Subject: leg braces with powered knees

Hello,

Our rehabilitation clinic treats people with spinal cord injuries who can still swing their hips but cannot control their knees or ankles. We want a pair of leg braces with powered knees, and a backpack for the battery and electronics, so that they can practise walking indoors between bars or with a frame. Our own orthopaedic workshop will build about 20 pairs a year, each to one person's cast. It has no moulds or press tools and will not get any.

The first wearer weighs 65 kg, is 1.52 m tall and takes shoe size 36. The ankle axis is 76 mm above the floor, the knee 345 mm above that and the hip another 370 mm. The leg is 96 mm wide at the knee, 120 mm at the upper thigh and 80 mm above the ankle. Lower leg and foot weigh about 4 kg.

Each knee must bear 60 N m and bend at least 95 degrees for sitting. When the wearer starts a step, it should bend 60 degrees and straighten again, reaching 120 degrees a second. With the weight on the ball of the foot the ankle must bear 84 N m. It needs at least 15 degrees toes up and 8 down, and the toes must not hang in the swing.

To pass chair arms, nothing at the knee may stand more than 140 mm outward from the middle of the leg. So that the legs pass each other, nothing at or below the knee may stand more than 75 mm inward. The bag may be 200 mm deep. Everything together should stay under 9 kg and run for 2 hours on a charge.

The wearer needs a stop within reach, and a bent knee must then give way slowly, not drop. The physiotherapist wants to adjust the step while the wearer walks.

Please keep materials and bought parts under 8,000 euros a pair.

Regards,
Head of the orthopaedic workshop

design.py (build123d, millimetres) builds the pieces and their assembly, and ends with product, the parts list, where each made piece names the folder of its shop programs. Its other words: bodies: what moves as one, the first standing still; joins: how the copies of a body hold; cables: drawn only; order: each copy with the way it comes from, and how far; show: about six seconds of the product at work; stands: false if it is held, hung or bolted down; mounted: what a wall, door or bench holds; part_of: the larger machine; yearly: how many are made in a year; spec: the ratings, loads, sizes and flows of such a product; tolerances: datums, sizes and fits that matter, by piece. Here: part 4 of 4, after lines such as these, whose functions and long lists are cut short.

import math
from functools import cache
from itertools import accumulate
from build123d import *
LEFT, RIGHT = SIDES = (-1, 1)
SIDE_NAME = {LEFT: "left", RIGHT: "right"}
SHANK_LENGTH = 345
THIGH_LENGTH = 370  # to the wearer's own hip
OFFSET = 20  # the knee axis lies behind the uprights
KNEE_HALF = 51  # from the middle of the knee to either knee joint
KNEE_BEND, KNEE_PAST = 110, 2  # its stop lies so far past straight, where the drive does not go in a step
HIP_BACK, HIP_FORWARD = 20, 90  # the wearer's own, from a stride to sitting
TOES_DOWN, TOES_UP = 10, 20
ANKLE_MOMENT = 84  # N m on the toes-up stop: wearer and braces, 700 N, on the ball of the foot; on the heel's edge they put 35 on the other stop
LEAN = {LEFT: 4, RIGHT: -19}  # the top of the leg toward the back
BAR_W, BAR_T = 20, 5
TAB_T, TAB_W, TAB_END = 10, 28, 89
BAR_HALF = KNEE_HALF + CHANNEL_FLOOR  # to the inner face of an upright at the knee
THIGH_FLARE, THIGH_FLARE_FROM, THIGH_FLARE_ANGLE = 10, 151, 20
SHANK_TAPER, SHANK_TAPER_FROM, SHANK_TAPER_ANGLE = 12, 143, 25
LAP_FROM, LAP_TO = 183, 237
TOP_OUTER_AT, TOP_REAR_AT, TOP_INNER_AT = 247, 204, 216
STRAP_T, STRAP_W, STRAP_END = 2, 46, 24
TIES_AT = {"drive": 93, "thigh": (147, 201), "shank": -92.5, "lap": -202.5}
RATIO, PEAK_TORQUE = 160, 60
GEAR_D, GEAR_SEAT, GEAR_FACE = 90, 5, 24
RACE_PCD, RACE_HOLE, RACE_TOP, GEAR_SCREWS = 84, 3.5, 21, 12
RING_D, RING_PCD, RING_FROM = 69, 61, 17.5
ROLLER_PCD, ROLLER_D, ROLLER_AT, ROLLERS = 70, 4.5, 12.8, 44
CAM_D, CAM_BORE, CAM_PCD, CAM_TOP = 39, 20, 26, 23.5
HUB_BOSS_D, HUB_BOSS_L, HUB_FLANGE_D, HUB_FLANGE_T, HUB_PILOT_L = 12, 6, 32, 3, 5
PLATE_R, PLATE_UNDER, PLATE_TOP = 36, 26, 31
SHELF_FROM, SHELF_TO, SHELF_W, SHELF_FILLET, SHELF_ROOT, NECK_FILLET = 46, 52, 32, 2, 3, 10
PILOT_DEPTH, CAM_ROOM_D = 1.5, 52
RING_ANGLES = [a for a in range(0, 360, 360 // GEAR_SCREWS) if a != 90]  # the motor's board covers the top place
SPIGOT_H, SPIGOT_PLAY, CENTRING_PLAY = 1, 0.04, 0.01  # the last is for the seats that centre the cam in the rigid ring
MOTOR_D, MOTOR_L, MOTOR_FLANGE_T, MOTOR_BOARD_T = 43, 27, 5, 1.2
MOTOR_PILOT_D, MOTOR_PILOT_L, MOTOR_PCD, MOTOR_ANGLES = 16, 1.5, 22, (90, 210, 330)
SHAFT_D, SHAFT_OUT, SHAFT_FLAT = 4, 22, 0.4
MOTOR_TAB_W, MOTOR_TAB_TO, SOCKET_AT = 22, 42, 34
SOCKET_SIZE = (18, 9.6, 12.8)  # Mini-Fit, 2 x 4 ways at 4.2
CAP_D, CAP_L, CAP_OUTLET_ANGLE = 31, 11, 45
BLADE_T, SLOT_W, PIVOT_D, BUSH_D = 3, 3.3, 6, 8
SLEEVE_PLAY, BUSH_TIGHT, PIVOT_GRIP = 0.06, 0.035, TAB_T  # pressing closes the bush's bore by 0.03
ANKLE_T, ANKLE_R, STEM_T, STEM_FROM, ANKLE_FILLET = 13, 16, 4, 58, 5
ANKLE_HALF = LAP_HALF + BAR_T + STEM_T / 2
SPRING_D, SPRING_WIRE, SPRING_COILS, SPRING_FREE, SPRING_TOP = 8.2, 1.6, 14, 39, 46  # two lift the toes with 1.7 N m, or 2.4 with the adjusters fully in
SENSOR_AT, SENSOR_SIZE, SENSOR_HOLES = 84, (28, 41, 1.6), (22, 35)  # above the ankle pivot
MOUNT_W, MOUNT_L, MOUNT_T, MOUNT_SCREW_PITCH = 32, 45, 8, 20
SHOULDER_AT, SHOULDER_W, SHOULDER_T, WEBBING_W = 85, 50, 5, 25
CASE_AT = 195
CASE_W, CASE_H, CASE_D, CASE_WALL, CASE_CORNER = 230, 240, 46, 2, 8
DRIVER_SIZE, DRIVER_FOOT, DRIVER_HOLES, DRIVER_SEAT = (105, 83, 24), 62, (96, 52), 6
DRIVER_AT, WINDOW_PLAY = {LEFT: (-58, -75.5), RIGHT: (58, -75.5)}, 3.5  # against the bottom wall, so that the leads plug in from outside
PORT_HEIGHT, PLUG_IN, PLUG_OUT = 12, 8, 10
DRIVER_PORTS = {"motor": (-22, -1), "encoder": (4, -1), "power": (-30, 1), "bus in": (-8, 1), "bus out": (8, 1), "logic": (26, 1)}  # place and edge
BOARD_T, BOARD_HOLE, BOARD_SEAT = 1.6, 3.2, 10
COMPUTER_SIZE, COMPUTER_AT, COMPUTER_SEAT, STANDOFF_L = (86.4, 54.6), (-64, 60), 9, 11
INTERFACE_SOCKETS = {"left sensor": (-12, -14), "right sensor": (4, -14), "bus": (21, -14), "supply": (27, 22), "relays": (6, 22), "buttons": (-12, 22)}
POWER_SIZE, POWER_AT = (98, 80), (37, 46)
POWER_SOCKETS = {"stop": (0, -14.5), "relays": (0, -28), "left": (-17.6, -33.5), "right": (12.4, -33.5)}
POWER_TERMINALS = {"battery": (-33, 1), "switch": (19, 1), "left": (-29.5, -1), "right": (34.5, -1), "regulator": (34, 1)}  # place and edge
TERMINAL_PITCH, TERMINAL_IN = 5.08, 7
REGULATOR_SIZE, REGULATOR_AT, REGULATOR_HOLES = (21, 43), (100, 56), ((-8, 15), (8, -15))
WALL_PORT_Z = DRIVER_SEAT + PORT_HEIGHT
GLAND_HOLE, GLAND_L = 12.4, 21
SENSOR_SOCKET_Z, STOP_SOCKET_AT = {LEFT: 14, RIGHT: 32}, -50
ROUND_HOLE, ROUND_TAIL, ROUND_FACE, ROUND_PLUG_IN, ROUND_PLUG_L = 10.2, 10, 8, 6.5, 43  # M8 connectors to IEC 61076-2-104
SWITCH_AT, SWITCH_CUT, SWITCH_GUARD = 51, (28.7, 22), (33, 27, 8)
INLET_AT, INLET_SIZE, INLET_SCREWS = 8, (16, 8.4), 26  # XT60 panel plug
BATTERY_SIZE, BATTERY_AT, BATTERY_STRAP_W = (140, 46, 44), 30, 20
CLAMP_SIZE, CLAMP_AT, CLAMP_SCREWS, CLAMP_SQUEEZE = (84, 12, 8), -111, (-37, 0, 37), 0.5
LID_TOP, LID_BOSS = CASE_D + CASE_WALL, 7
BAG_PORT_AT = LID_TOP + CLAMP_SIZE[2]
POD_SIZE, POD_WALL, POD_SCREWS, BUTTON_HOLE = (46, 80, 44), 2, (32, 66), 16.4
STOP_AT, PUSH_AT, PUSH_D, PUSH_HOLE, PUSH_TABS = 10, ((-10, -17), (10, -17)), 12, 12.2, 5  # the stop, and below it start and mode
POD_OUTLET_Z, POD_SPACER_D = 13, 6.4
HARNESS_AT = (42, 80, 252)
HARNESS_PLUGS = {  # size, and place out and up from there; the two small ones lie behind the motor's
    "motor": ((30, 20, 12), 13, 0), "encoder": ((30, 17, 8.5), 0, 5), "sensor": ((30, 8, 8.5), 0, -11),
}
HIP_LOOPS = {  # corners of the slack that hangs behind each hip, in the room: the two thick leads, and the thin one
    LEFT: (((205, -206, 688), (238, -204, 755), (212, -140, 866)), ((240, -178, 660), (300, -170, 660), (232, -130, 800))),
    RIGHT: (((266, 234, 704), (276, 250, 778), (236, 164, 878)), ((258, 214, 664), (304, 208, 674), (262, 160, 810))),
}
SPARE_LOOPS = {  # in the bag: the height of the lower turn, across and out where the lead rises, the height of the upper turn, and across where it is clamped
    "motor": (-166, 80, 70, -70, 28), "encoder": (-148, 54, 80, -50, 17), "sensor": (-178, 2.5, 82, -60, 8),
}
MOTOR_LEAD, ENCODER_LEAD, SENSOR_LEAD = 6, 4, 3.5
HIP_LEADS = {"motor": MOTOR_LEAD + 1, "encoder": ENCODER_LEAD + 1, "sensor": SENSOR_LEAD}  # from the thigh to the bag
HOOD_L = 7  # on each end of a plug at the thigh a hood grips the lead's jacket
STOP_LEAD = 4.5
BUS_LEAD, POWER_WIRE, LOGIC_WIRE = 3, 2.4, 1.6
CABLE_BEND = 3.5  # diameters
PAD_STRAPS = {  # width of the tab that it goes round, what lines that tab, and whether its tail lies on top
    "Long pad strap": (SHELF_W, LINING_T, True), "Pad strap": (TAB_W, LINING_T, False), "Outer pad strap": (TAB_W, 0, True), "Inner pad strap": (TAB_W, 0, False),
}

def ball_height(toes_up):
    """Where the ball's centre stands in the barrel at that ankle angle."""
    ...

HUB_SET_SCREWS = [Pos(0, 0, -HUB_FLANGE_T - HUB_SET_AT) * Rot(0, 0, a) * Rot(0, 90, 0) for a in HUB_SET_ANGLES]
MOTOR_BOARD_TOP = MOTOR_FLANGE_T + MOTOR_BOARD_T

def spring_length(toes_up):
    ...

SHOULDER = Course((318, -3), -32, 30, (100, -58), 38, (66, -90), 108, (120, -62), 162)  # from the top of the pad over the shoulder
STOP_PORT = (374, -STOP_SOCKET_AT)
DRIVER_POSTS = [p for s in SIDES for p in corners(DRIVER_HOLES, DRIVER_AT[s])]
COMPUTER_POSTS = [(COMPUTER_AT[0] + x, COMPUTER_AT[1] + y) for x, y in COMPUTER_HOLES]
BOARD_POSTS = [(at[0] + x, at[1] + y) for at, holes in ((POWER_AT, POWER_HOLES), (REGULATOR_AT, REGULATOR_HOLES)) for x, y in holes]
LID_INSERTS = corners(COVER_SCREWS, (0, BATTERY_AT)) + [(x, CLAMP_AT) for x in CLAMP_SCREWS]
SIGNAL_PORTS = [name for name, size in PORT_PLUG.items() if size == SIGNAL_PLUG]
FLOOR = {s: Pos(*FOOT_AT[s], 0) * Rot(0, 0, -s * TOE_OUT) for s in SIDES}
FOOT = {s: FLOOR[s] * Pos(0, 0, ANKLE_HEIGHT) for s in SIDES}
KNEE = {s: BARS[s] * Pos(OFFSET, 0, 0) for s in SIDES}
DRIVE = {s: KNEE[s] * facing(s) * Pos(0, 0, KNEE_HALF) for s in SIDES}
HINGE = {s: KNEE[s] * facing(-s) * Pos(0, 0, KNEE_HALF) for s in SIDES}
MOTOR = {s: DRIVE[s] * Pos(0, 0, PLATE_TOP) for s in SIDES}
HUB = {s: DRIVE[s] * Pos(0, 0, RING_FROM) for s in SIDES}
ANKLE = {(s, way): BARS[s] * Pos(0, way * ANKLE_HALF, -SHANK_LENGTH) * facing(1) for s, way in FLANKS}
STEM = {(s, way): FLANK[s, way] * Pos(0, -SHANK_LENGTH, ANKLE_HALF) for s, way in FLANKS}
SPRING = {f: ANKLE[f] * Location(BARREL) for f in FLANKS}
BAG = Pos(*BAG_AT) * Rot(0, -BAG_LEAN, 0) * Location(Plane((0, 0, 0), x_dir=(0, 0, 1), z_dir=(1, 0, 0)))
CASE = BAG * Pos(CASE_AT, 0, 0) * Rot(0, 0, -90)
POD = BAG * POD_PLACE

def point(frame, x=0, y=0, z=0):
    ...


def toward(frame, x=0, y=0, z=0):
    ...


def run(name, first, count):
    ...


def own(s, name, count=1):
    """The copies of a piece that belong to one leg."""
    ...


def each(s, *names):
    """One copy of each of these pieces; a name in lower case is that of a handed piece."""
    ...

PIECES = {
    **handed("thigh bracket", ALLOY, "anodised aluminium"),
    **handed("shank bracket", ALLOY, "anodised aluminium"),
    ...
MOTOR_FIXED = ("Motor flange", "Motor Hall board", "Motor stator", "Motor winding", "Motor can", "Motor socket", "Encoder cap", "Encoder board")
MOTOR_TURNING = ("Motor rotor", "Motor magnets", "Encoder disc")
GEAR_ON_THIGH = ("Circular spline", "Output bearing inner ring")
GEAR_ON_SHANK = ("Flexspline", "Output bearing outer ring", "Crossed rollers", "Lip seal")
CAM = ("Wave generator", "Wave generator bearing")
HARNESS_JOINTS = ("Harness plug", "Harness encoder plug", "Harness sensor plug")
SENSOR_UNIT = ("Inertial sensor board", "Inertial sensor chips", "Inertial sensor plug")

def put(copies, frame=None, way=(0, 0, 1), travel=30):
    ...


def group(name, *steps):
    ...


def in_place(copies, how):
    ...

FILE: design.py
def leg(s):
    """Bodies, joins, joints and order of assembly of one brace."""
    side, out, inward, down = SIDE_NAME[s], (0, 0, 1), (0, 0, -1), (0, -1, 0)
    thigh, shank, foot, rotor, knee, ankle = (f"{side} {word}" for word in ("thigh", "shank", "foot", "rotor", "knee", "ankle"))
    one = lambda name: each(s, name)[0]
    uprights, ankle_joints, balls, adjusters = (own(s, name, 2) for name in ("Shank upright", "Ankle joint", "Ankle ball", "Spring adjuster with thread lock"))
    ankle_sleeves, ankle_screws, dowels = own(s, "Ankle sleeve", 2), own(s, "Ankle screw with thread lock", 2), own(s, "Lap dowel", 4)
    springs, ties = run(f"{side.title()} ankle spring", 1, 2), own(s, "Thigh cable tie", 2)
    shank_linings, stem_linings = own(s, "Shank lining", 2), own(s, "Stem lining", 2)
    upright_screws, (band_rivets, strap_rivets, calf_rivets) = own(s, "Upright screw with thread lock", 8), (own(s, f"{where} rivet", 4) for where in ("Band", "Strap", "Calf"))
    ring_screws, race_screws = own(s, "Ring screw with thread lock", len(RING_ANGLES)), own(s, "Race screw with thread lock", GEAR_SCREWS)
    cam_screws, set_screws, motor_screws = own(s, "Cam screw with thread lock", 4), own(s, "Hub set screw with thread lock", 2), own(s, "Motor screw with thread lock", 3)
    lap_screws, mount_screws, sensor_screws, sole_rivets = own(s, "Lap screw with thread lock", 6), own(s, "Mount screw with thread lock", 2), own(s, "Sensor screw", 4), own(s, "Sole rivet", 3)
    pad_straps, buckles = each(s, *PAD_STRAPS), own(s, "Buckle", 4)
    pad_patches = own(s, "Pad patch", 2)
    motor = each(s, *MOTOR_FIXED) + own(s, "Motor bearing", 2)
    flanks = list(zip(("outer", "inner"), [(s, s), (s, -s)]))
    axis = toward(KNEE[s], 0, -1, 0)

    bodies = {
        thigh: each(s, "thigh bracket", *GEAR_ON_THIGH, "Ring seal", "Motor seal", "Motor plug", "knee fork", "Outer thigh upright", "Inner thigh upright", "top band", "Thigh band", "top lining",
                    "Thigh band lining", "Outer thigh lining", "Inner thigh lining", "thigh strap", "thigh hook strap", "thigh strap pad", "Knee pad", "Drive cable tie", *HARNESS_JOINTS,
                    "knee guard", "Fork lining", "Pivot sleeve", "Pivot screw with thread lock")
        + motor + ring_screws + motor_screws + upright_screws[:2] + upright_screws[4:6] + band_rivets + strap_rivets + ties
        + pad_straps[:2] + buckles[:2] + pad_patches,
        rotor: each(s, *MOTOR_TURNING, *CAM, "Cam hub") + cam_screws + set_screws,
        shank: each(s, "shank bracket", *GEAR_ON_SHANK, "Flange seal", "knee tongue", "Pivot bush", "Calf band", "Calf band lining", "Calf strap", "Calf hook strap", "Calf strap pad", "Shank cable tie", "Lap cable tie", "Sensor mount", *SENSOR_UNIT)
        + race_screws + uprights + upright_screws[2:4] + upright_screws[6:] + calf_rivets + ankle_joints + lap_screws + dowels + adjusters + springs + ankle_sleeves + ankle_screws
        + shank_linings + stem_linings + mount_screws + sensor_screws + pad_straps[2:] + buckles[2:],
        foot: each(s, "Stirrup", "boot upper", "boot sole", "half sole", "Heel", "Heel plate", "Heel pad") + sole_rivets,
        **{f"{side} {where} ball": [ball] for (where, _), ball in zip(flanks, balls)},
    }
    joins = [[*each(s, *pair), how] for how, pairs in {
        "glue": [("top lining", "top band"), ("Thigh band lining", "Thigh band"), ("Calf band lining", "Calf band"), ("Outer thigh lining", "Outer thigh upright"),
                 ("Inner thigh lining", "Inner thigh upright"), ("Fork lining", "knee fork"), ("knee guard", "thigh bracket"), ("Heel", "boot sole"), ("half sole", "boot sole"), ("Heel pad", "Heel plate")],
        "sew": [("thigh strap pad", "thigh hook strap"), ("Calf strap pad", "Calf hook strap")],
        "tie": [("Drive cable tie", "Outer thigh upright")],
        "solder": [("Inertial sensor chips", "Inertial sensor board"), ("Inertial sensor plug", "Inertial sensor board")],
        "snap": [("Motor plug", "Motor socket")],
        "press": [("Pivot bush", "knee tongue")],
    }.items() for pair in pairs]
    joins += [[a, b, "glue"] for a, b in zip(shank_linings + stem_linings, uprights + ankle_joints)]
    joins += [[a, b, "tie"] for a, b in zip(ties + each(s, "Shank cable tie", "Lap cable tie"), each(s, "Outer thigh upright") * 2 + uprights[:1] * 2)]
    joins += [[a, b, "tie"] for a, b in zip(pad_straps, each(s, "thigh bracket", "knee fork", "shank bracket", "knee tongue"))]
    joins += [[patch, one("Knee pad"), "glue"] for patch in pad_patches]
    joins += [[buckle, one("Knee pad"), "tie"] for buckle in buckles]  # stitched on round its bar
    joins += [[a, b, "tie"] for a, b in zip(pad_straps, buckles)]  # buckled, so that the pad comes off to let the leg in
    joins += [[rivet, one("Heel plate"), "stake"] for rivet in sole_rivets]
    joins += [[dowel, ankle_joints[k // 2], "press"] for k, dowel in enumerate(dowels)]

    joints = [
        {"name": f"{side} hip", "type": "hinge", "on": "backpack", "moves": thigh, "at": point(KNEE[s], -OFFSET, 0, THIGH_LENGTH), "axis": [0, 1, 0], "range": [-HIP_BACK - LEAN[s], HIP_FORWARD - LEAN[s]], "hosted": True, "holds_by": "load"},
        {"name": knee, "type": "hinge", "on": thigh, "moves": shank, "at": point(DRIVE[s], 0, 0, ROLLER_AT), "axis": axis, "range": [-KNEE_PAST, KNEE_BEND]},
        {"name": rotor, "type": "hinge", "on": thigh, "moves": rotor, "at": point(MOTOR[s]), "axis": axis},
        {"name": ankle, "type": "hinge", "on": shank, "moves": foot, "at": point(FOOT[s]), "axis": toward(FOOT[s], 0, 1, 0), "range": [LEAN[s] - TOES_DOWN, LEAN[s] + TOES_UP], "holds_by": "load"},
        *[{"name": f"{side} {where} ball", "type": "slide", "on": shank, "moves": f"{side} {where} ball", "at": point(SPRING[f], z=ball_height(-LEAN[s])), "axis": toward(SPRING[f], z=1),
           "range": [ball_height(angle) - ball_height(-LEAN[s]) + spare for angle, spare in ((TOES_UP, -0.2), (-TOES_DOWN, 0.2))]} for where, f in flanks],
    ]
    order = [
        group(f"{side} brace",
              put(each(s, "shank bracket")),
              put(each(s, "Flange seal"), DRIVE[s]),
              put(each(s, *GEAR_ON_SHANK, *GEAR_ON_THIGH), DRIVE[s]),
              put(race_screws, DRIVE[s]),
              put(each(s, "Ring seal"), DRIVE[s]),
              group(f"{side} motor",
                    put(each(s, "thigh bracket")),
                    put(each(s, "Motor seal"), DRIVE[s]),
                    put(motor + each(s, *MOTOR_TURNING), DRIVE[s], out, 40),
                    put(motor_screws, DRIVE[s], inward),
                    group(f"{side} cam", put(each(s, *CAM)), put(each(s, "Cam hub"), DRIVE[s], inward), put(cam_screws, DRIVE[s], inward)),
                    put([f"@{side} cam"], DRIVE[s], inward),
                    *[put([screw], HUB[s] * at, out, 6) for screw, at in zip(set_screws, HUB_SET_SCREWS)]),
              put([f"@{side} motor"], DRIVE[s], out, 40),
              put(ring_screws, DRIVE[s]),
              put([one("Outer thigh upright"), uprights[0]], DRIVE[s]),
              put(upright_screws[:4], DRIVE[s]),
              put(each(s, "top band", "Thigh band", "Calf band"), KNEE[s], (1, 0, 0), 40),
              group(f"{side} thigh hook strap", put(each(s, "thigh hook strap")), put(each(s, "thigh strap pad"), KNEE[s], (1, 0, 0), 100)),
              put([f"@{side} thigh hook strap"], KNEE[s], (-1, 0, 0), 50),
              group(f"{side} calf hook strap", put(each(s, "Calf hook strap")), put(each(s, "Calf strap pad"), KNEE[s], (0, 0, -1), 60)),
              put([f"@{side} calf hook strap"], KNEE[s], (-1, 0, 0), 50),
              put(band_rivets[:2] + strap_rivets[:2] + calf_rivets[:2], DRIVE[s], out, 20),
              group(f"{side} inner side",
                    put(each(s, "knee tongue")),
                    put(each(s, "Pivot bush"), HINGE[s]),
                    put(each(s, "knee fork"), HINGE[s], (0, 1, 0), 40),
                    put(each(s, "Pivot sleeve"), HINGE[s]),
                    put(each(s, "Pivot screw with thread lock"), HINGE[s], inward),
                    put([one("Inner thigh upright"), uprights[1]], HINGE[s]),
                    put(upright_screws[4:], HINGE[s])),
              put([f"@{side} inner side"], HINGE[s]),
              put(each(s, "thigh strap"), KNEE[s], (-1, 0, 0), 50),
              put(each(s, "Calf strap"), KNEE[s], (0, 0, -1), 160),
              put(band_rivets[2:] + strap_rivets[2:] + calf_rivets[2:], HINGE[s], out, 20),
              group(f"{side} boot",
                    put(each(s, "boot sole", "boot upper")),
                    group(f"{side} stirrup",
                          put(each(s, "Stirrup")),
                          *[move for k, (_, f) in enumerate(flanks) for move in (
                              put([ankle_joints[k]], ANKLE[f], (0, 1, 0), 40),
                              put([ankle_sleeves[k]], STEM[f], inward, 15),
                              put([ankle_screws[k]], STEM[f]),
                              put([balls[k]], SPRING[f], out, 55),
                              put([springs[k]], SPRING[f], out, 50),
                              put([adjusters[k]], SPRING[f], out, 12))]),
                    put([f"@{side} stirrup"], FOOT[s], inward, 250),
                    put(each(s, "Heel plate"), FOOT[s], out, 240),
                    put(sole_rivets, FOOT[s], out, 240),
                    put(each(s, "Heel pad"), FOOT[s], out, 240),
                    put(each(s, "Heel", "half sole"), FOOT[s], inward)),
              put([f"@{side} boot"], KNEE[s], (0, 0, -1), 70),
              put(lap_screws[:3], DRIVE[s]),
              put(lap_screws[3:], HINGE[s]),
              put(dowels[:2], DRIVE[s]),  # into the holes that were drilled and reamed through stem and upright together, with the two ankle pivots in line
              put(dowels[2:], HINGE[s]),
              put(each(s, "Sensor mount"), DRIVE[s]),
              put(mount_screws, DRIVE[s]),
              put(each(s, *SENSOR_UNIT), DRIVE[s]),
              put(sensor_screws, DRIVE[s]),
              put([*each(s, "Outer thigh lining", "knee guard"), shank_linings[0], stem_linings[0]], DRIVE[s], inward, 6),
              put([*each(s, "Inner thigh lining", "Fork lining"), shank_linings[1], stem_linings[1]], HINGE[s], inward, 6),
              put(each(s, "top lining", "Thigh band lining", "Calf band lining"), KNEE[s], (-1, 0, 0), 10),
              put(each(s, "Knee pad"), KNEE[s], (-1, 0, 0), 40),
              put(buckles + pad_patches, KNEE[s], (-1, 0, 0), 20),
              in_place(pad_straps, "threaded"),
              put(each(s, "Motor plug"), DRIVE[s]),
              in_place(each(s, "Drive cable tie", "Shank cable tie", "Lap cable tie") + ties, "tied"),
              put(each(s, *HARNESS_JOINTS[1:]), DRIVE[s]),
              put(each(s, "Harness plug"), DRIVE[s])),
        put([f"@{side} brace"], FLOOR[s], (0, s, 0), 200),
    ]
    return {
        "bodies": bodies, "joins": joins, "joints": joints, "order": order,
        "stops": [{"joint": knee, "at": -KNEE_PAST, "between": each(s, "shank bracket", "thigh bracket")},
                  *[{"joint": ankle, "at": LEAN[s] + angle, "between": [one("Stirrup"), ankle_joints[0]]} for angle in (-TOES_DOWN, TOES_UP)]],
        "couples": [{"follows": rotor, "drive": knee, "ratio": -RATIO, "between": each(s, "Wave generator bearing", "Flexspline"), "unit": True}],
        "followers": [{"joint": f"{side} {where} ball", "between": [ball, one("Stirrup")], "toward": -1} for (where, _), ball in zip(flanks, balls)],
        "springs": [{"copy": spring, "from": [shank, point(SPRING[f], z=SPRING_TOP)], "to": [f"{side} {where} ball", point(SPRING[f], z=SPRING_TOP - spring_length(-LEAN[s]))]} for (where, f), spring in zip(flanks, springs)],
        "slings": [[one("Knee pad"), thigh, shank]],
        # 0.128 N m, and 0.369 at the driver's limit of 10 A, through 160 to 1, less the 30% that the gear's friction takes; 4860 rpm at 24 V, run on 22.2.
        # Held against a load, that friction helps, and the knee bears PEAK_TORQUE. Each step slows to rest at straight; the stop is met only at a creep, to find the zero.
        "drives": [{"joint": knee, "by": each(s, "Motor stator", "Motor rotor"), "rated": 14.3, "peak": 41, "speed": 167, "brake": False}],
    }


LEGS = [leg(s) for s in SIDES]
BOTH = {word: LEGS[0][word] + LEGS[1][word] for word in LEGS[0] if word != "bodies"}
INSIDE_PLUGS = {s: each(s, "Driver power plug", "Driver logic plug") + own(s, "Driver signal plug", len(SIGNAL_PORTS)) for s in SIDES}
OUTSIDE_PLUGS = {s: each(s, "Driver motor plug", "Driver encoder plug") for s in SIDES}
FLOOR_SCREWS = len(DRIVER_POSTS + COMPUTER_POSTS + BOARD_POSTS)
IN_THE_LID = run("Insert", FLOOR_SCREWS + 7, len(LID_INSERTS))
OUT, UP, DOWN = (0, 0, 1), (0, 1, 0), (0, -1, 0)
BACKPACK_ORDER = [
    put(["Backpack back-1"]),
    group("case",
          put(["Case-1"]),
          put(run("Insert", 1, FLOOR_SCREWS + 4), CASE, OUT, 50),
          put(run("Insert", FLOOR_SCREWS + 5, 2), CASE, UP),
          put(["Battery inlet-1", "Main switch-1"], CASE, UP, 40),
          put(run("Case screw with thread lock", FLOOR_SCREWS + 5, 2), CASE, UP),
          put(["Stop socket-1"], CASE, DOWN, 12),
          put(["Stop socket nut-1"], CASE, UP, 10),
          put(run("Sensor socket", 1, 2), CASE, UP, 12),
          put(run("Sensor socket nut", 1, 2), CASE, DOWN, 10),
          put(run("Servo driver", 1, 2), CASE, OUT, 50),
          put(INSIDE_PLUGS[LEFT] + INSIDE_PLUGS[RIGHT], CASE, UP, 12),
          put(["Power board-1", "Regulator-1"], CASE, OUT, 50),
          group("computer", put(["Computer-1"]), put(["Wireless adapter-1"], CASE, (1, 0, 0), 15)),
          put(["@computer"], CASE, OUT, 50),
          put(run("Standoff", 1, 4), CASE, OUT, 50),
          put(["Interface board-1"], CASE, OUT, 50),
          put(run("Case screw with thread lock", 1, FLOOR_SCREWS), CASE, OUT, 50),
          group("lid", put(["Case lid-1"]), put(IN_THE_LID, CASE, OUT, 20), put(["Battery-1"], CASE, OUT), in_place(["Battery strap-1"], "threaded")),
          put(["@lid"], CASE, OUT),
          put(run("Case screw with thread lock", FLOOR_SCREWS + 1, 4), CASE, OUT),
          put(["Battery cover-1"], CASE, OUT, 50),
          put(run("Case screw with thread lock", FLOOR_SCREWS + 7, 4), CASE, OUT),
          put(["Battery plug-1"], CASE, UP)),
    put(["@case"], CASE, UP, 110),
    put(OUTSIDE_PLUGS[LEFT] + OUTSIDE_PLUGS[RIGHT] + run("Sensor lead plug", 1, 2), CASE, DOWN, 15),
    put(["Stop lead plug-1"], CASE, UP, 15),
    put(["Lead clamp-1"], CASE, OUT),
    put(["Lead clamp-2"], CASE, OUT),
    put(run("Clamp screw with thread lock", 1, len(CLAMP_SCREWS)), CASE, OUT),
    put(["Backpack shell-1"], BAG, OUT, 150),  # the bag comes sewn, and here its zip is closed
    group("stop",
          put(["Stop pod-1"]),
          put(["Cable gland-1"], POD, UP),
          put(["Gland nut-1"], POD, DOWN, 8),
          put(["Push button body-1", "Start button-1"], POD),
          put(["Push button body-2", "Mode button-1"], POD),
          put(run("Push button nut", 1, 2), POD, (0, 0, -1), 50),
          put(["Emergency stop button-1"], POD),
          put(["Emergency stop contacts-1"], POD, (0, 0, -1), 50)),
    put(["@stop"], POD),
    put(["Pod plate-1"], POD, (0, 0, -1)),
    put(run("Pod screw", 1, 4), POD, (0, 0, -1)),
]


def laid(body, frame, radius, *corners):
    """A stretch of cable that is fast to one body: straight from corner to corner, and rounded at each."""
    points = [(frame * Pos(*corner)).position for corner in corners]
    ways = [(b - a).normalized() for a, b in zip(points, points[1:])]
    stations = [(points[0], ways[0])]
    for at, before, after in zip(points[1:], ways, ways[1:]):
        half = math.radians(before.get_angle(after)) / 2
        reach, middle = radius * math.tan(half), at + (after - before).normalized() * radius * (1 / math.cos(half) - 1)
        stations += [(at - before * reach, before), *[(middle, (before + after).normalized())] * (half > math.pi / 10), (at + after * reach, after)]
    return [[body, [round(v, 2) for v in at], [round(v, 4) for v in way]] for at, way in (*stations, (points[-1], ways[-1]))]


def cable(d, colour, *stretches):
    """Between its stretches it hangs free."""
    return {"d": d, "finish": f"{colour} plastic", "through": [station for stretch in stretches for station in stretch]}


def in_case(d, colour, *corners):
    return cable(d, colour, laid("backpack", CASE, CABLE_BEND * d, *corners))


def plug_end(s, name, across=0):
    x, edge = DRIVER_PORTS[name]
    return Vector(DRIVER_AT[s][0] + x + across, DRIVER_AT[s][1] + edge * (DRIVER_SIZE[1] / 2 + PLUG_OUT), WALL_PORT_Z)


def terminal(name, pole):
    x, edge = POWER_TERMINALS[name]
    return Vector(POWER_AT[0] + x - edge * pole * TERMINAL_PITCH / 2, POWER_AT[1] + edge * (POWER_SIZE[1] / 2 - TERMINAL_IN + 2), WALL_PORT_Z - 1)


def into_socket(name, lane, across=0):
    """Down from that height into a socket of the interface board."""
    x, y = (a + b for a, b in zip(COMPUTER_AT, INTERFACE_SOCKETS[name]))
    return (x + across, y, lane), (x + across, y, COMPUTER_SEAT + STANDOFF_L + 2 * BOARD_T + 3)


def onto_power_board(name, lane):
    """Down from that height into a socket of the power board."""
    socket = Vector(POWER_AT) + POWER_SOCKETS[name]
    return socket + (0, 0, lane), socket + (0, 0, BOARD_SEAT + BOARD_T + 3)


def rising(plug, lane, room=11):
    """Out of a plug on a driver's upper edge, and up to that height."""
    return plug, plug + (0, room, 0), (plug.X, plug.Y + room, lane)


def dog_leg(a, b, run):
    way = math.copysign(run, b.Y - a.Y)
    return a, a + (0, way, 0), b - (0, way, 0), b


def by_row(a, b, row):
    return a, (a.X, row, a.Z), (b.X, row, b.Z), b


ROUND_REACH = ROUND_FACE + ROUND_PLUG_L - ROUND_PLUG_IN  # from the inside of the wall to the plug's end


def harness(s):
    """The three cables of one leg, from motor, encoder and sensor to their plugs on the thigh, and on to the case."""
    thigh, shank, face = f"{SIDE_NAME[s]} thigh", f"{SIDE_NAME[s]} shank", BAR_HALF + BAR_T

    def on_leg(body, d, *corners):
        return laid(body, KNEE[s], CABLE_BEND * d, *[(x, s * y, z) for x, y, z in corners])

    def plug_face(name, way):
        (length, *_), out, up = HARNESS_PLUGS[name]
        return Vector(HARNESS_AT) + (way * (length / 2 + HOOD_L - 0.5), out, up)

    def up_the_thigh(name, across, lift):
        x, y, end = across - OFFSET, face + lift, plug_face(name, -1)
        return ((x, y, TIES_AT["drive"] - 11), (x, y, THIGH_FLARE_FROM + 4), (x, y + THIGH_FLARE, THIGH_FLARE_FROM + 32), (x, y + THIGH_FLARE, TIES_AT["thigh"][1] + 5),
                (x, y + THIGH_FLARE + 2 * STRAP_T, TOP_OUTER_AT - STRAP_W / 2 - 4), (x, end.Y, end.Z), end)

    def to_the_case(name, colour, end, lower=0):
        """It hangs behind the hip with the slack for sitting, is clamped on the case's lid, and turns from there to its plug."""
        low, across, out, high, leaves = SPARE_LOOPS[name]
        d, behind = HIP_LEADS[name], plug_face(name, 1)
        spare = ((s * leaves, -CASE_AT - 12, BAG_PORT_AT), (s * leaves, high, BAG_PORT_AT), (s * across, high, out), (s * across, low - lower, out), (end.X, low - lower, end.Z), end)
        beside = Vector(0, -s * 12, 0) * (name == "encoder")
        slack = laid("backpack", Pos(beside), 5 * d, *HIP_LOOPS[s][name == "sensor"])
        return cable(d, colour, on_leg(thigh, d, behind, behind + (3, 0, 0)), slack, laid("backpack", CASE, CABLE_BEND * d, *spare))

    plug = KNEE_HALF + PLATE_TOP + MOTOR_BOARD_TOP + SOCKET_SIZE[2] + PLUG_OUT / 2
    cap, outlet = KNEE_HALF + PLATE_TOP + MOTOR_L + CAP_L / 2, (CAP_D / 2 + 1.5) * math.sin(math.radians(CAP_OUTLET_ANGLE))
    lap, board, middle = ANKLE_HALF + STEM_T / 2 + 2.2, ANKLE_HALF + STEM_T / 2 + MOUNT_T + SENSOR_SIZE[2] + 1.5, BAR_HALF + BAR_T / 2
    sensor, beside, lane = SENSOR_AT - SHANK_LENGTH + SENSOR_SIZE[1] / 2 + 11, BAR_W / 2 - OFFSET + 6.4, CASE_D - 3.5
    wall, height, over = Vector(0, -CASE_H / 2 + CASE_WALL, SENSOR_SOCKET_Z[s]), SENSOR_SOCKET_Z[s], max(SENSOR_SOCKET_Z[s], WALL_PORT_Z + 8)
    rise = [(0, -70, height), (0, -40, over)] * (over > height)
    return [
        cable(MOTOR_LEAD, "white", on_leg(thigh, MOTOR_LEAD, (0, plug, SOCKET_AT + SOCKET_SIZE[1] / 2), (0, plug, SHELF_TO - 1), *up_the_thigh("motor", 0, 3.9))),
        cable(ENCODER_LEAD, "light grey", on_leg(thigh, ENCODER_LEAD, (-outlet, cap, outlet), (-OFFSET - 5, cap, OFFSET + 5), *up_the_thigh("encoder", -5.3, 2.6))),
        cable(SENSOR_LEAD, "black",
              on_leg(shank, SENSOR_LEAD, (-OFFSET, board, sensor), (-OFFSET, board, sensor + 5), (6 - OFFSET, lap, TIES_AT["lap"] - 6), (6 - OFFSET, lap, -LAP_FROM - 3), (beside - 2, lap, 12 - LAP_FROM),
                     (beside, middle, -SHANK_TAPER_FROM - 5), (beside, middle, 8 - TAB_END), (beside + 14, middle + 2, 15 - TAB_END)),
              on_leg(thigh, SENSOR_LEAD, (GEAR_D / 2 + 5, face + 7, GEAR_D / 2 - 4), (GEAR_D / 2 - 8, face + 7, SHELF_TO + 4), *up_the_thigh("sensor", 5.2, 2.4))),
        to_the_case("motor", "black", plug_end(s, "motor")),
        to_the_case("encoder", "light grey", plug_end(s, "encoder")),
        to_the_case("sensor", "black", wall - (0, ROUND_REACH, 0), 5 * (s == LEFT)),
        in_case(BUS_LEAD, "black", wall + (0, ROUND_TAIL, 0), *rise, (0, -2, over), (-25, 22 + 3 * s, lane), *into_socket(f"{SIDE_NAME[s]} sensor", lane)),
    ]


def supply(pole, colour):
    """The plus (-1) or minus (1) wires in the backpack."""
    inlet, cell = Vector(INLET_AT - pole * 3.6, CASE_H / 2, WALL_PORT_Z), Vector(BATTERY_SIZE[0] / 2, BATTERY_AT - pole * 2, LID_TOP + BATTERY_SIZE[2] / 2)
    regulator = [Vector(REGULATOR_AT[0] + way * pole * 2, REGULATOR_AT[1] + way * REGULATOR_SIZE[1] / 2 - way * 0.5, BOARD_SEAT + BOARD_T + 4) for way in (1, -1)]
    lane, outlet = CASE_D - 5 + pole, Vector(CASE_W / 2 + 8 + pole * 2, cell.Y, LID_TOP + 6)
    return [
        in_case(BUS_LEAD, colour, cell, cell + (8, 0, 0), (cell.X + 30, cell.Y, outlet.Z), outlet, outlet + (0, 44 + pole * 4, 0), (inlet.X, inlet.Y + 34 + pole * 4, outlet.Z), inlet + (0, 34 + pole * 4, 0), inlet + (0, PLUG_OUT + 2, 0)),
        in_case(POWER_WIRE, colour, *dog_leg(inlet - (0, 12, 0), terminal("battery", pole), 6)),
        in_case(POWER_WIRE, "red", *dog_leg(Vector(SWITCH_AT + 5 - pole * 5, CASE_H / 2 - 26, WALL_PORT_Z), terminal("switch", pole), 3)),
        *[in_case(POWER_WIRE, colour, *by_row(terminal(SIDE_NAME[s], pole), plug_end(s, "power", pole * 2.1), -1 - pole * 1.6)) for s in SIDES],
        in_case(LOGIC_WIRE, colour, *by_row(terminal("regulator", pole), regulator[0], 92 + pole * 1.6)),
        in_case(LOGIC_WIRE, colour, regulator[1], regulator[1] - (0, 12, 0), (regulator[1].X, regulator[1].Y - 12, lane), *into_socket("supply", lane, pole * 1.25)),
    ]


def stop_cables():
    """From the pod, up the shoulder strap and through the back pad to the case; from its socket the stop's pair goes to the power board, and the buttons' cores to the interface board."""
    on_strap = [SHOULDER.at(distance, SHOULDER_T / 2 + STOP_LEAD)[0] for distance in range(220, 70, -35)]
    through, wall, lane = STOP_PORT[0] - CASE_AT, Vector(STOP_SOCKET_AT, CASE_H / 2 - CASE_WALL, WALL_PORT_Z), CASE_D - 11
    return [
        cable(STOP_LEAD, "black", laid("backpack", POD, 0, (0, STOP_AT + 7, POD_OUTLET_Z), (0, POD_SIZE[1] / 2 + GLAND_L + 2, POD_OUTLET_Z)),
              laid("backpack", CASE, CABLE_BEND * STOP_LEAD, *[(-SHOULDER_AT, p.X - CASE_AT, p.Y) for p in on_strap], (wall.X, through, -18), (wall.X, through, wall.Z), wall + (0, ROUND_REACH, 0))),
        in_case(POWER_WIRE, "yellow", wall + (1.2, -ROUND_TAIL, 0), wall + (1.2, -21, 0), (-10, wall.Y - 21, lane), *onto_power_board("stop", lane)),
        in_case(POWER_WIRE, "grey", *rising(wall - (1.2, ROUND_TAIL, 0), lane + 5, -11), *into_socket("buttons", lane + 5)),
        in_case(POWER_WIRE, "blue", *into_socket("relays", lane + 3)[::-1], *onto_power_board("relays", lane + 3)),
    ]


def button_cores(x, y):
    """In the pod, a signal core and a ground core go on from the lead, past the stop's contacts, to the two tabs of a push button."""
    way = math.copysign(1, x)

    def core(colour, leaves, low, tab):
        route = (way * 2, leaves, POD_OUTLET_Z), (way * 15, leaves - 6, low), (way * 15, STOP_AT - 12, low), (tab, y, low), (tab, y, POD_SIZE[2] - 22)
        return cable(LOGIC_WIRE, colour, laid("backpack", POD, CABLE_BEND * LOGIC_WIRE, *route))

    return [core("grey", STOP_AT + 21, POD_OUTLET_Z, x + way * PUSH_TABS / 2), core("black", STOP_AT + 14, POD_OUTLET_Z - 6, x - way * PUSH_TABS / 2)]


def logic_cables():
    """Each driver's logic supply and its ready line; the left one passes under the bus."""
    left, right, lane = plug_end(LEFT, "logic"), plug_end(RIGHT, "logic"), CASE_D - 7
    return [
        in_case(BUS_LEAD, "orange", left, left + (0, 12, 0), (left.X, 12, lane - 5), *onto_power_board("left", lane - 5)),
        in_case(BUS_LEAD, "orange", *rising(right, lane), *onto_power_board("right", lane)),
    ]


CABLES = [
    *harness(LEFT), *harness(RIGHT), *supply(-1, "red"), *supply(1, "black"), *stop_cables(), *[core for at in PUSH_AT for core in button_cores(*at)], *logic_cables(),
    in_case(BUS_LEAD, "green", *rising(plug_end(LEFT, "bus in"), CASE_D - 7), *into_socket("bus", CASE_D - 7)),
    in_case(BUS_LEAD, "green", *rising(plug_end(LEFT, "bus out"), CASE_D - 7, 15), *rising(plug_end(RIGHT, "bus in"), CASE_D - 7, 15)[::-1]),
]

SWING_PEAK = 60
SWING = ((-8, 38, 6), (10, SWING_PEAK, 2), (22, 30, 2), (16, 0, -8))  # hip forward, knee bent, toes up
STANCE = ((2, 0, -2), (-4, 0, 4), (-11, 0, 11), (-19, 0, 19))


def stride(s):
    """One leg swings while the other one's knee is held straight."""
    def pose(side, hip, knee, toes_up):
        return {f"{SIDE_NAME[side]} hip": hip - LEAN[side], f"{SIDE_NAME[side]} knee": knee, f"{SIDE_NAME[side]} ankle": toes_up + LEAN[side]}

    return [{"move": {**pose(s, *swing), **pose(-s, *stance)}, "seconds": 0.36, "steady": True} for swing, stance in zip(SWING, STANCE)]


product = {
    "name": "Lower limb exoskeleton: powered-knee leg orthoses with backpack",
    "yearly": 20,
    "pieces": PIECES,
    "bodies": {"backpack": ["Backpack back-1"], **LEGS[0]["bodies"], **LEGS[1]["bodies"]},
    **BOTH,
    # Hook and loop closes each strap on its hook strap, and the battery's strap on itself; the inserts are knurled and set hot;
    # sprung contacts hold the battery's plug and the wireless adapter, which are pulled by hand
    "joins": BOTH["joins"] + [[insert, "Case-1", "press"] for insert in run("Insert", 1, FLOOR_SCREWS + 6)] + [[insert, "Case lid-1", "press"] for insert in IN_THE_LID]
    + [[plug, each(s, "Servo driver")[0], "snap"] for s in SIDES for plug in INSIDE_PLUGS[s] + OUTSIDE_PLUGS[s]]
    + [["Wireless adapter-1", "Computer-1", "press"]]
    + [["Main switch-1", "Case-1", "snap"], ["Battery plug-1", "Battery inlet-1", "press"], ["Battery strap-1", "Case lid-1", "tie"], ["Battery strap-1", "Battery-1", "tie"], ["Case-1", "Backpack back-1", "rests"]],
    "order": BACKPACK_ORDER + BOTH["order"],
    # Rails
    #   22.2 V, 20 A at peak: battery, XT60 plug, 25 A fuse and main switch; then, for each driver, a 15 A fuse and a 16 A relay on the power board
    #   and a red and black pair of 1.3 mm2 (3.2 A, 10 A at peak). Above 26.5 V a chopper puts what the motors feed back into 10 ohms.
    #   22.2 V, 0.2 A: both drivers' logic, behind a 0.5 A resettable fuse and ahead of the relays, by the orange leads. So the encoders count on through a stop, and the knees keep their zero.
    #   5 V, 1 A: step-down regulator behind a 1.1 A resettable fuse, to the interface board and through its header to the computer.
    #   3.3 V, 0.2 A: regulator on the interface board, for the CAN transceiver, both inertial sensors and the buttons. The computer's own 3.3 V switches it on and off.
    # Each motor's three phases and five Hall wires go by 8-way plugs to its own driver, its encoder's ten wires by 10-way plugs; the driver's logic feeds both with 5 V.
    # Each inertial sensor has the same four-core lead, by an M8 socket to a serial port of the computer on the interface board.
    # CAN runs from the interface board to the left driver and on to the right one, with 120 ohms at each end: on the board, and in the right driver's last plug.
    # The computer feeds the wireless adapter in its USB socket (5 V, 0.1 A); over it the current limits, swing curve and trigger levels are set while the wearer walks.
    # The drivers report the battery's voltage over CAN, and the computer sounds the buzzer when it is low.
    # A relay's coil (17 mA) needs three things in series: the stop button's two NC contacts (yellow lead); its driver's ready output, which falls on any trip or
    # a silent bus (orange lead); and a beat from the computer's control loop, without which it drops within 0.1 s (blue lead).
    # A disabled driver is ready on its logic supply alone; only an enabled one trips on a dead power rail, as after a blown fuse. So on Start the computer clears the trips, beats,
    # waits until the driver reports its rail up, and only then enables it. If the rail is not up within 0.2 s, or once it disables that knee, it stops beating.
    # A relay that drops cuts its driver's power and puts 0.33 ohms across it, and the motor then brakes through the driver's diodes:
    # a straight knee rests on its stop, and a bent one sinks at about 60 degrees a second under 43 N m. The main switch cuts all power. There is no holding brake and no fan.
    # After switching on, a stop or a trip, the knees stay braked until Start is pressed (grey lead). Mode steps through find zero, stand, walk and sit, each told by the buzzer.
    "cables": CABLES,
    "stands": False,
    "mounted": ["Backpack back-1"],
    "part_of": "wearer",
    "show": [frame for s in (RIGHT, LEFT, RIGHT, LEFT) for frame in stride(s)],
    # 2.85 kg a leg and 1.7 kg for the backpack; the mean draw and the hours on a charge are estimates.
    "spec": {"grams": 7400, "volts": 22.2, "watts": 40, "run_hours": 2,
             "loads": [{"joint": f"{side} {joint}", "newton_metres": moment} for side in SIDE_NAME.values() for joint, moment in (("knee", PEAK_TORQUE), ("ankle", ANKLE_MOMENT))]},
    "tolerances": {
        "Pivot bush": {"features": [{"at": [(BUSH_D + BUSH_TIGHT) / 2, 0, 0], "size": "js6"}]},
        # These seats centre the cam in the rigid ring; both of the bracket's are bored in one set-up, and the hub is turned in one chucking.
        **{f"{side.title()} thigh bracket": {"features": [{"at": [0, 0, GEAR_FACE - PILOT_DEPTH / 3], "d": RING_D + CENTRING_PLAY, "size": "H6"},
                                                          {"at": [0, 0, PLATE_TOP - MOTOR_PILOT_L], "d": MOTOR_PILOT_D, "size": "H6", "position": 0.02}]} for side in SIDE_NAME.values()},
        "Cam hub": {"features": [{"at": [(CAM_BORE - CENTRING_PLAY) / 2, 0, HUB_PILOT_L / 2], "size": "js6"}, {"at": [SHAFT_D / 2, 0, HUB_PILOT_L], "size": "H6", "position": 0.02}]},
        "together": [["Shank upright", "Ankle joint"]],
    },
}
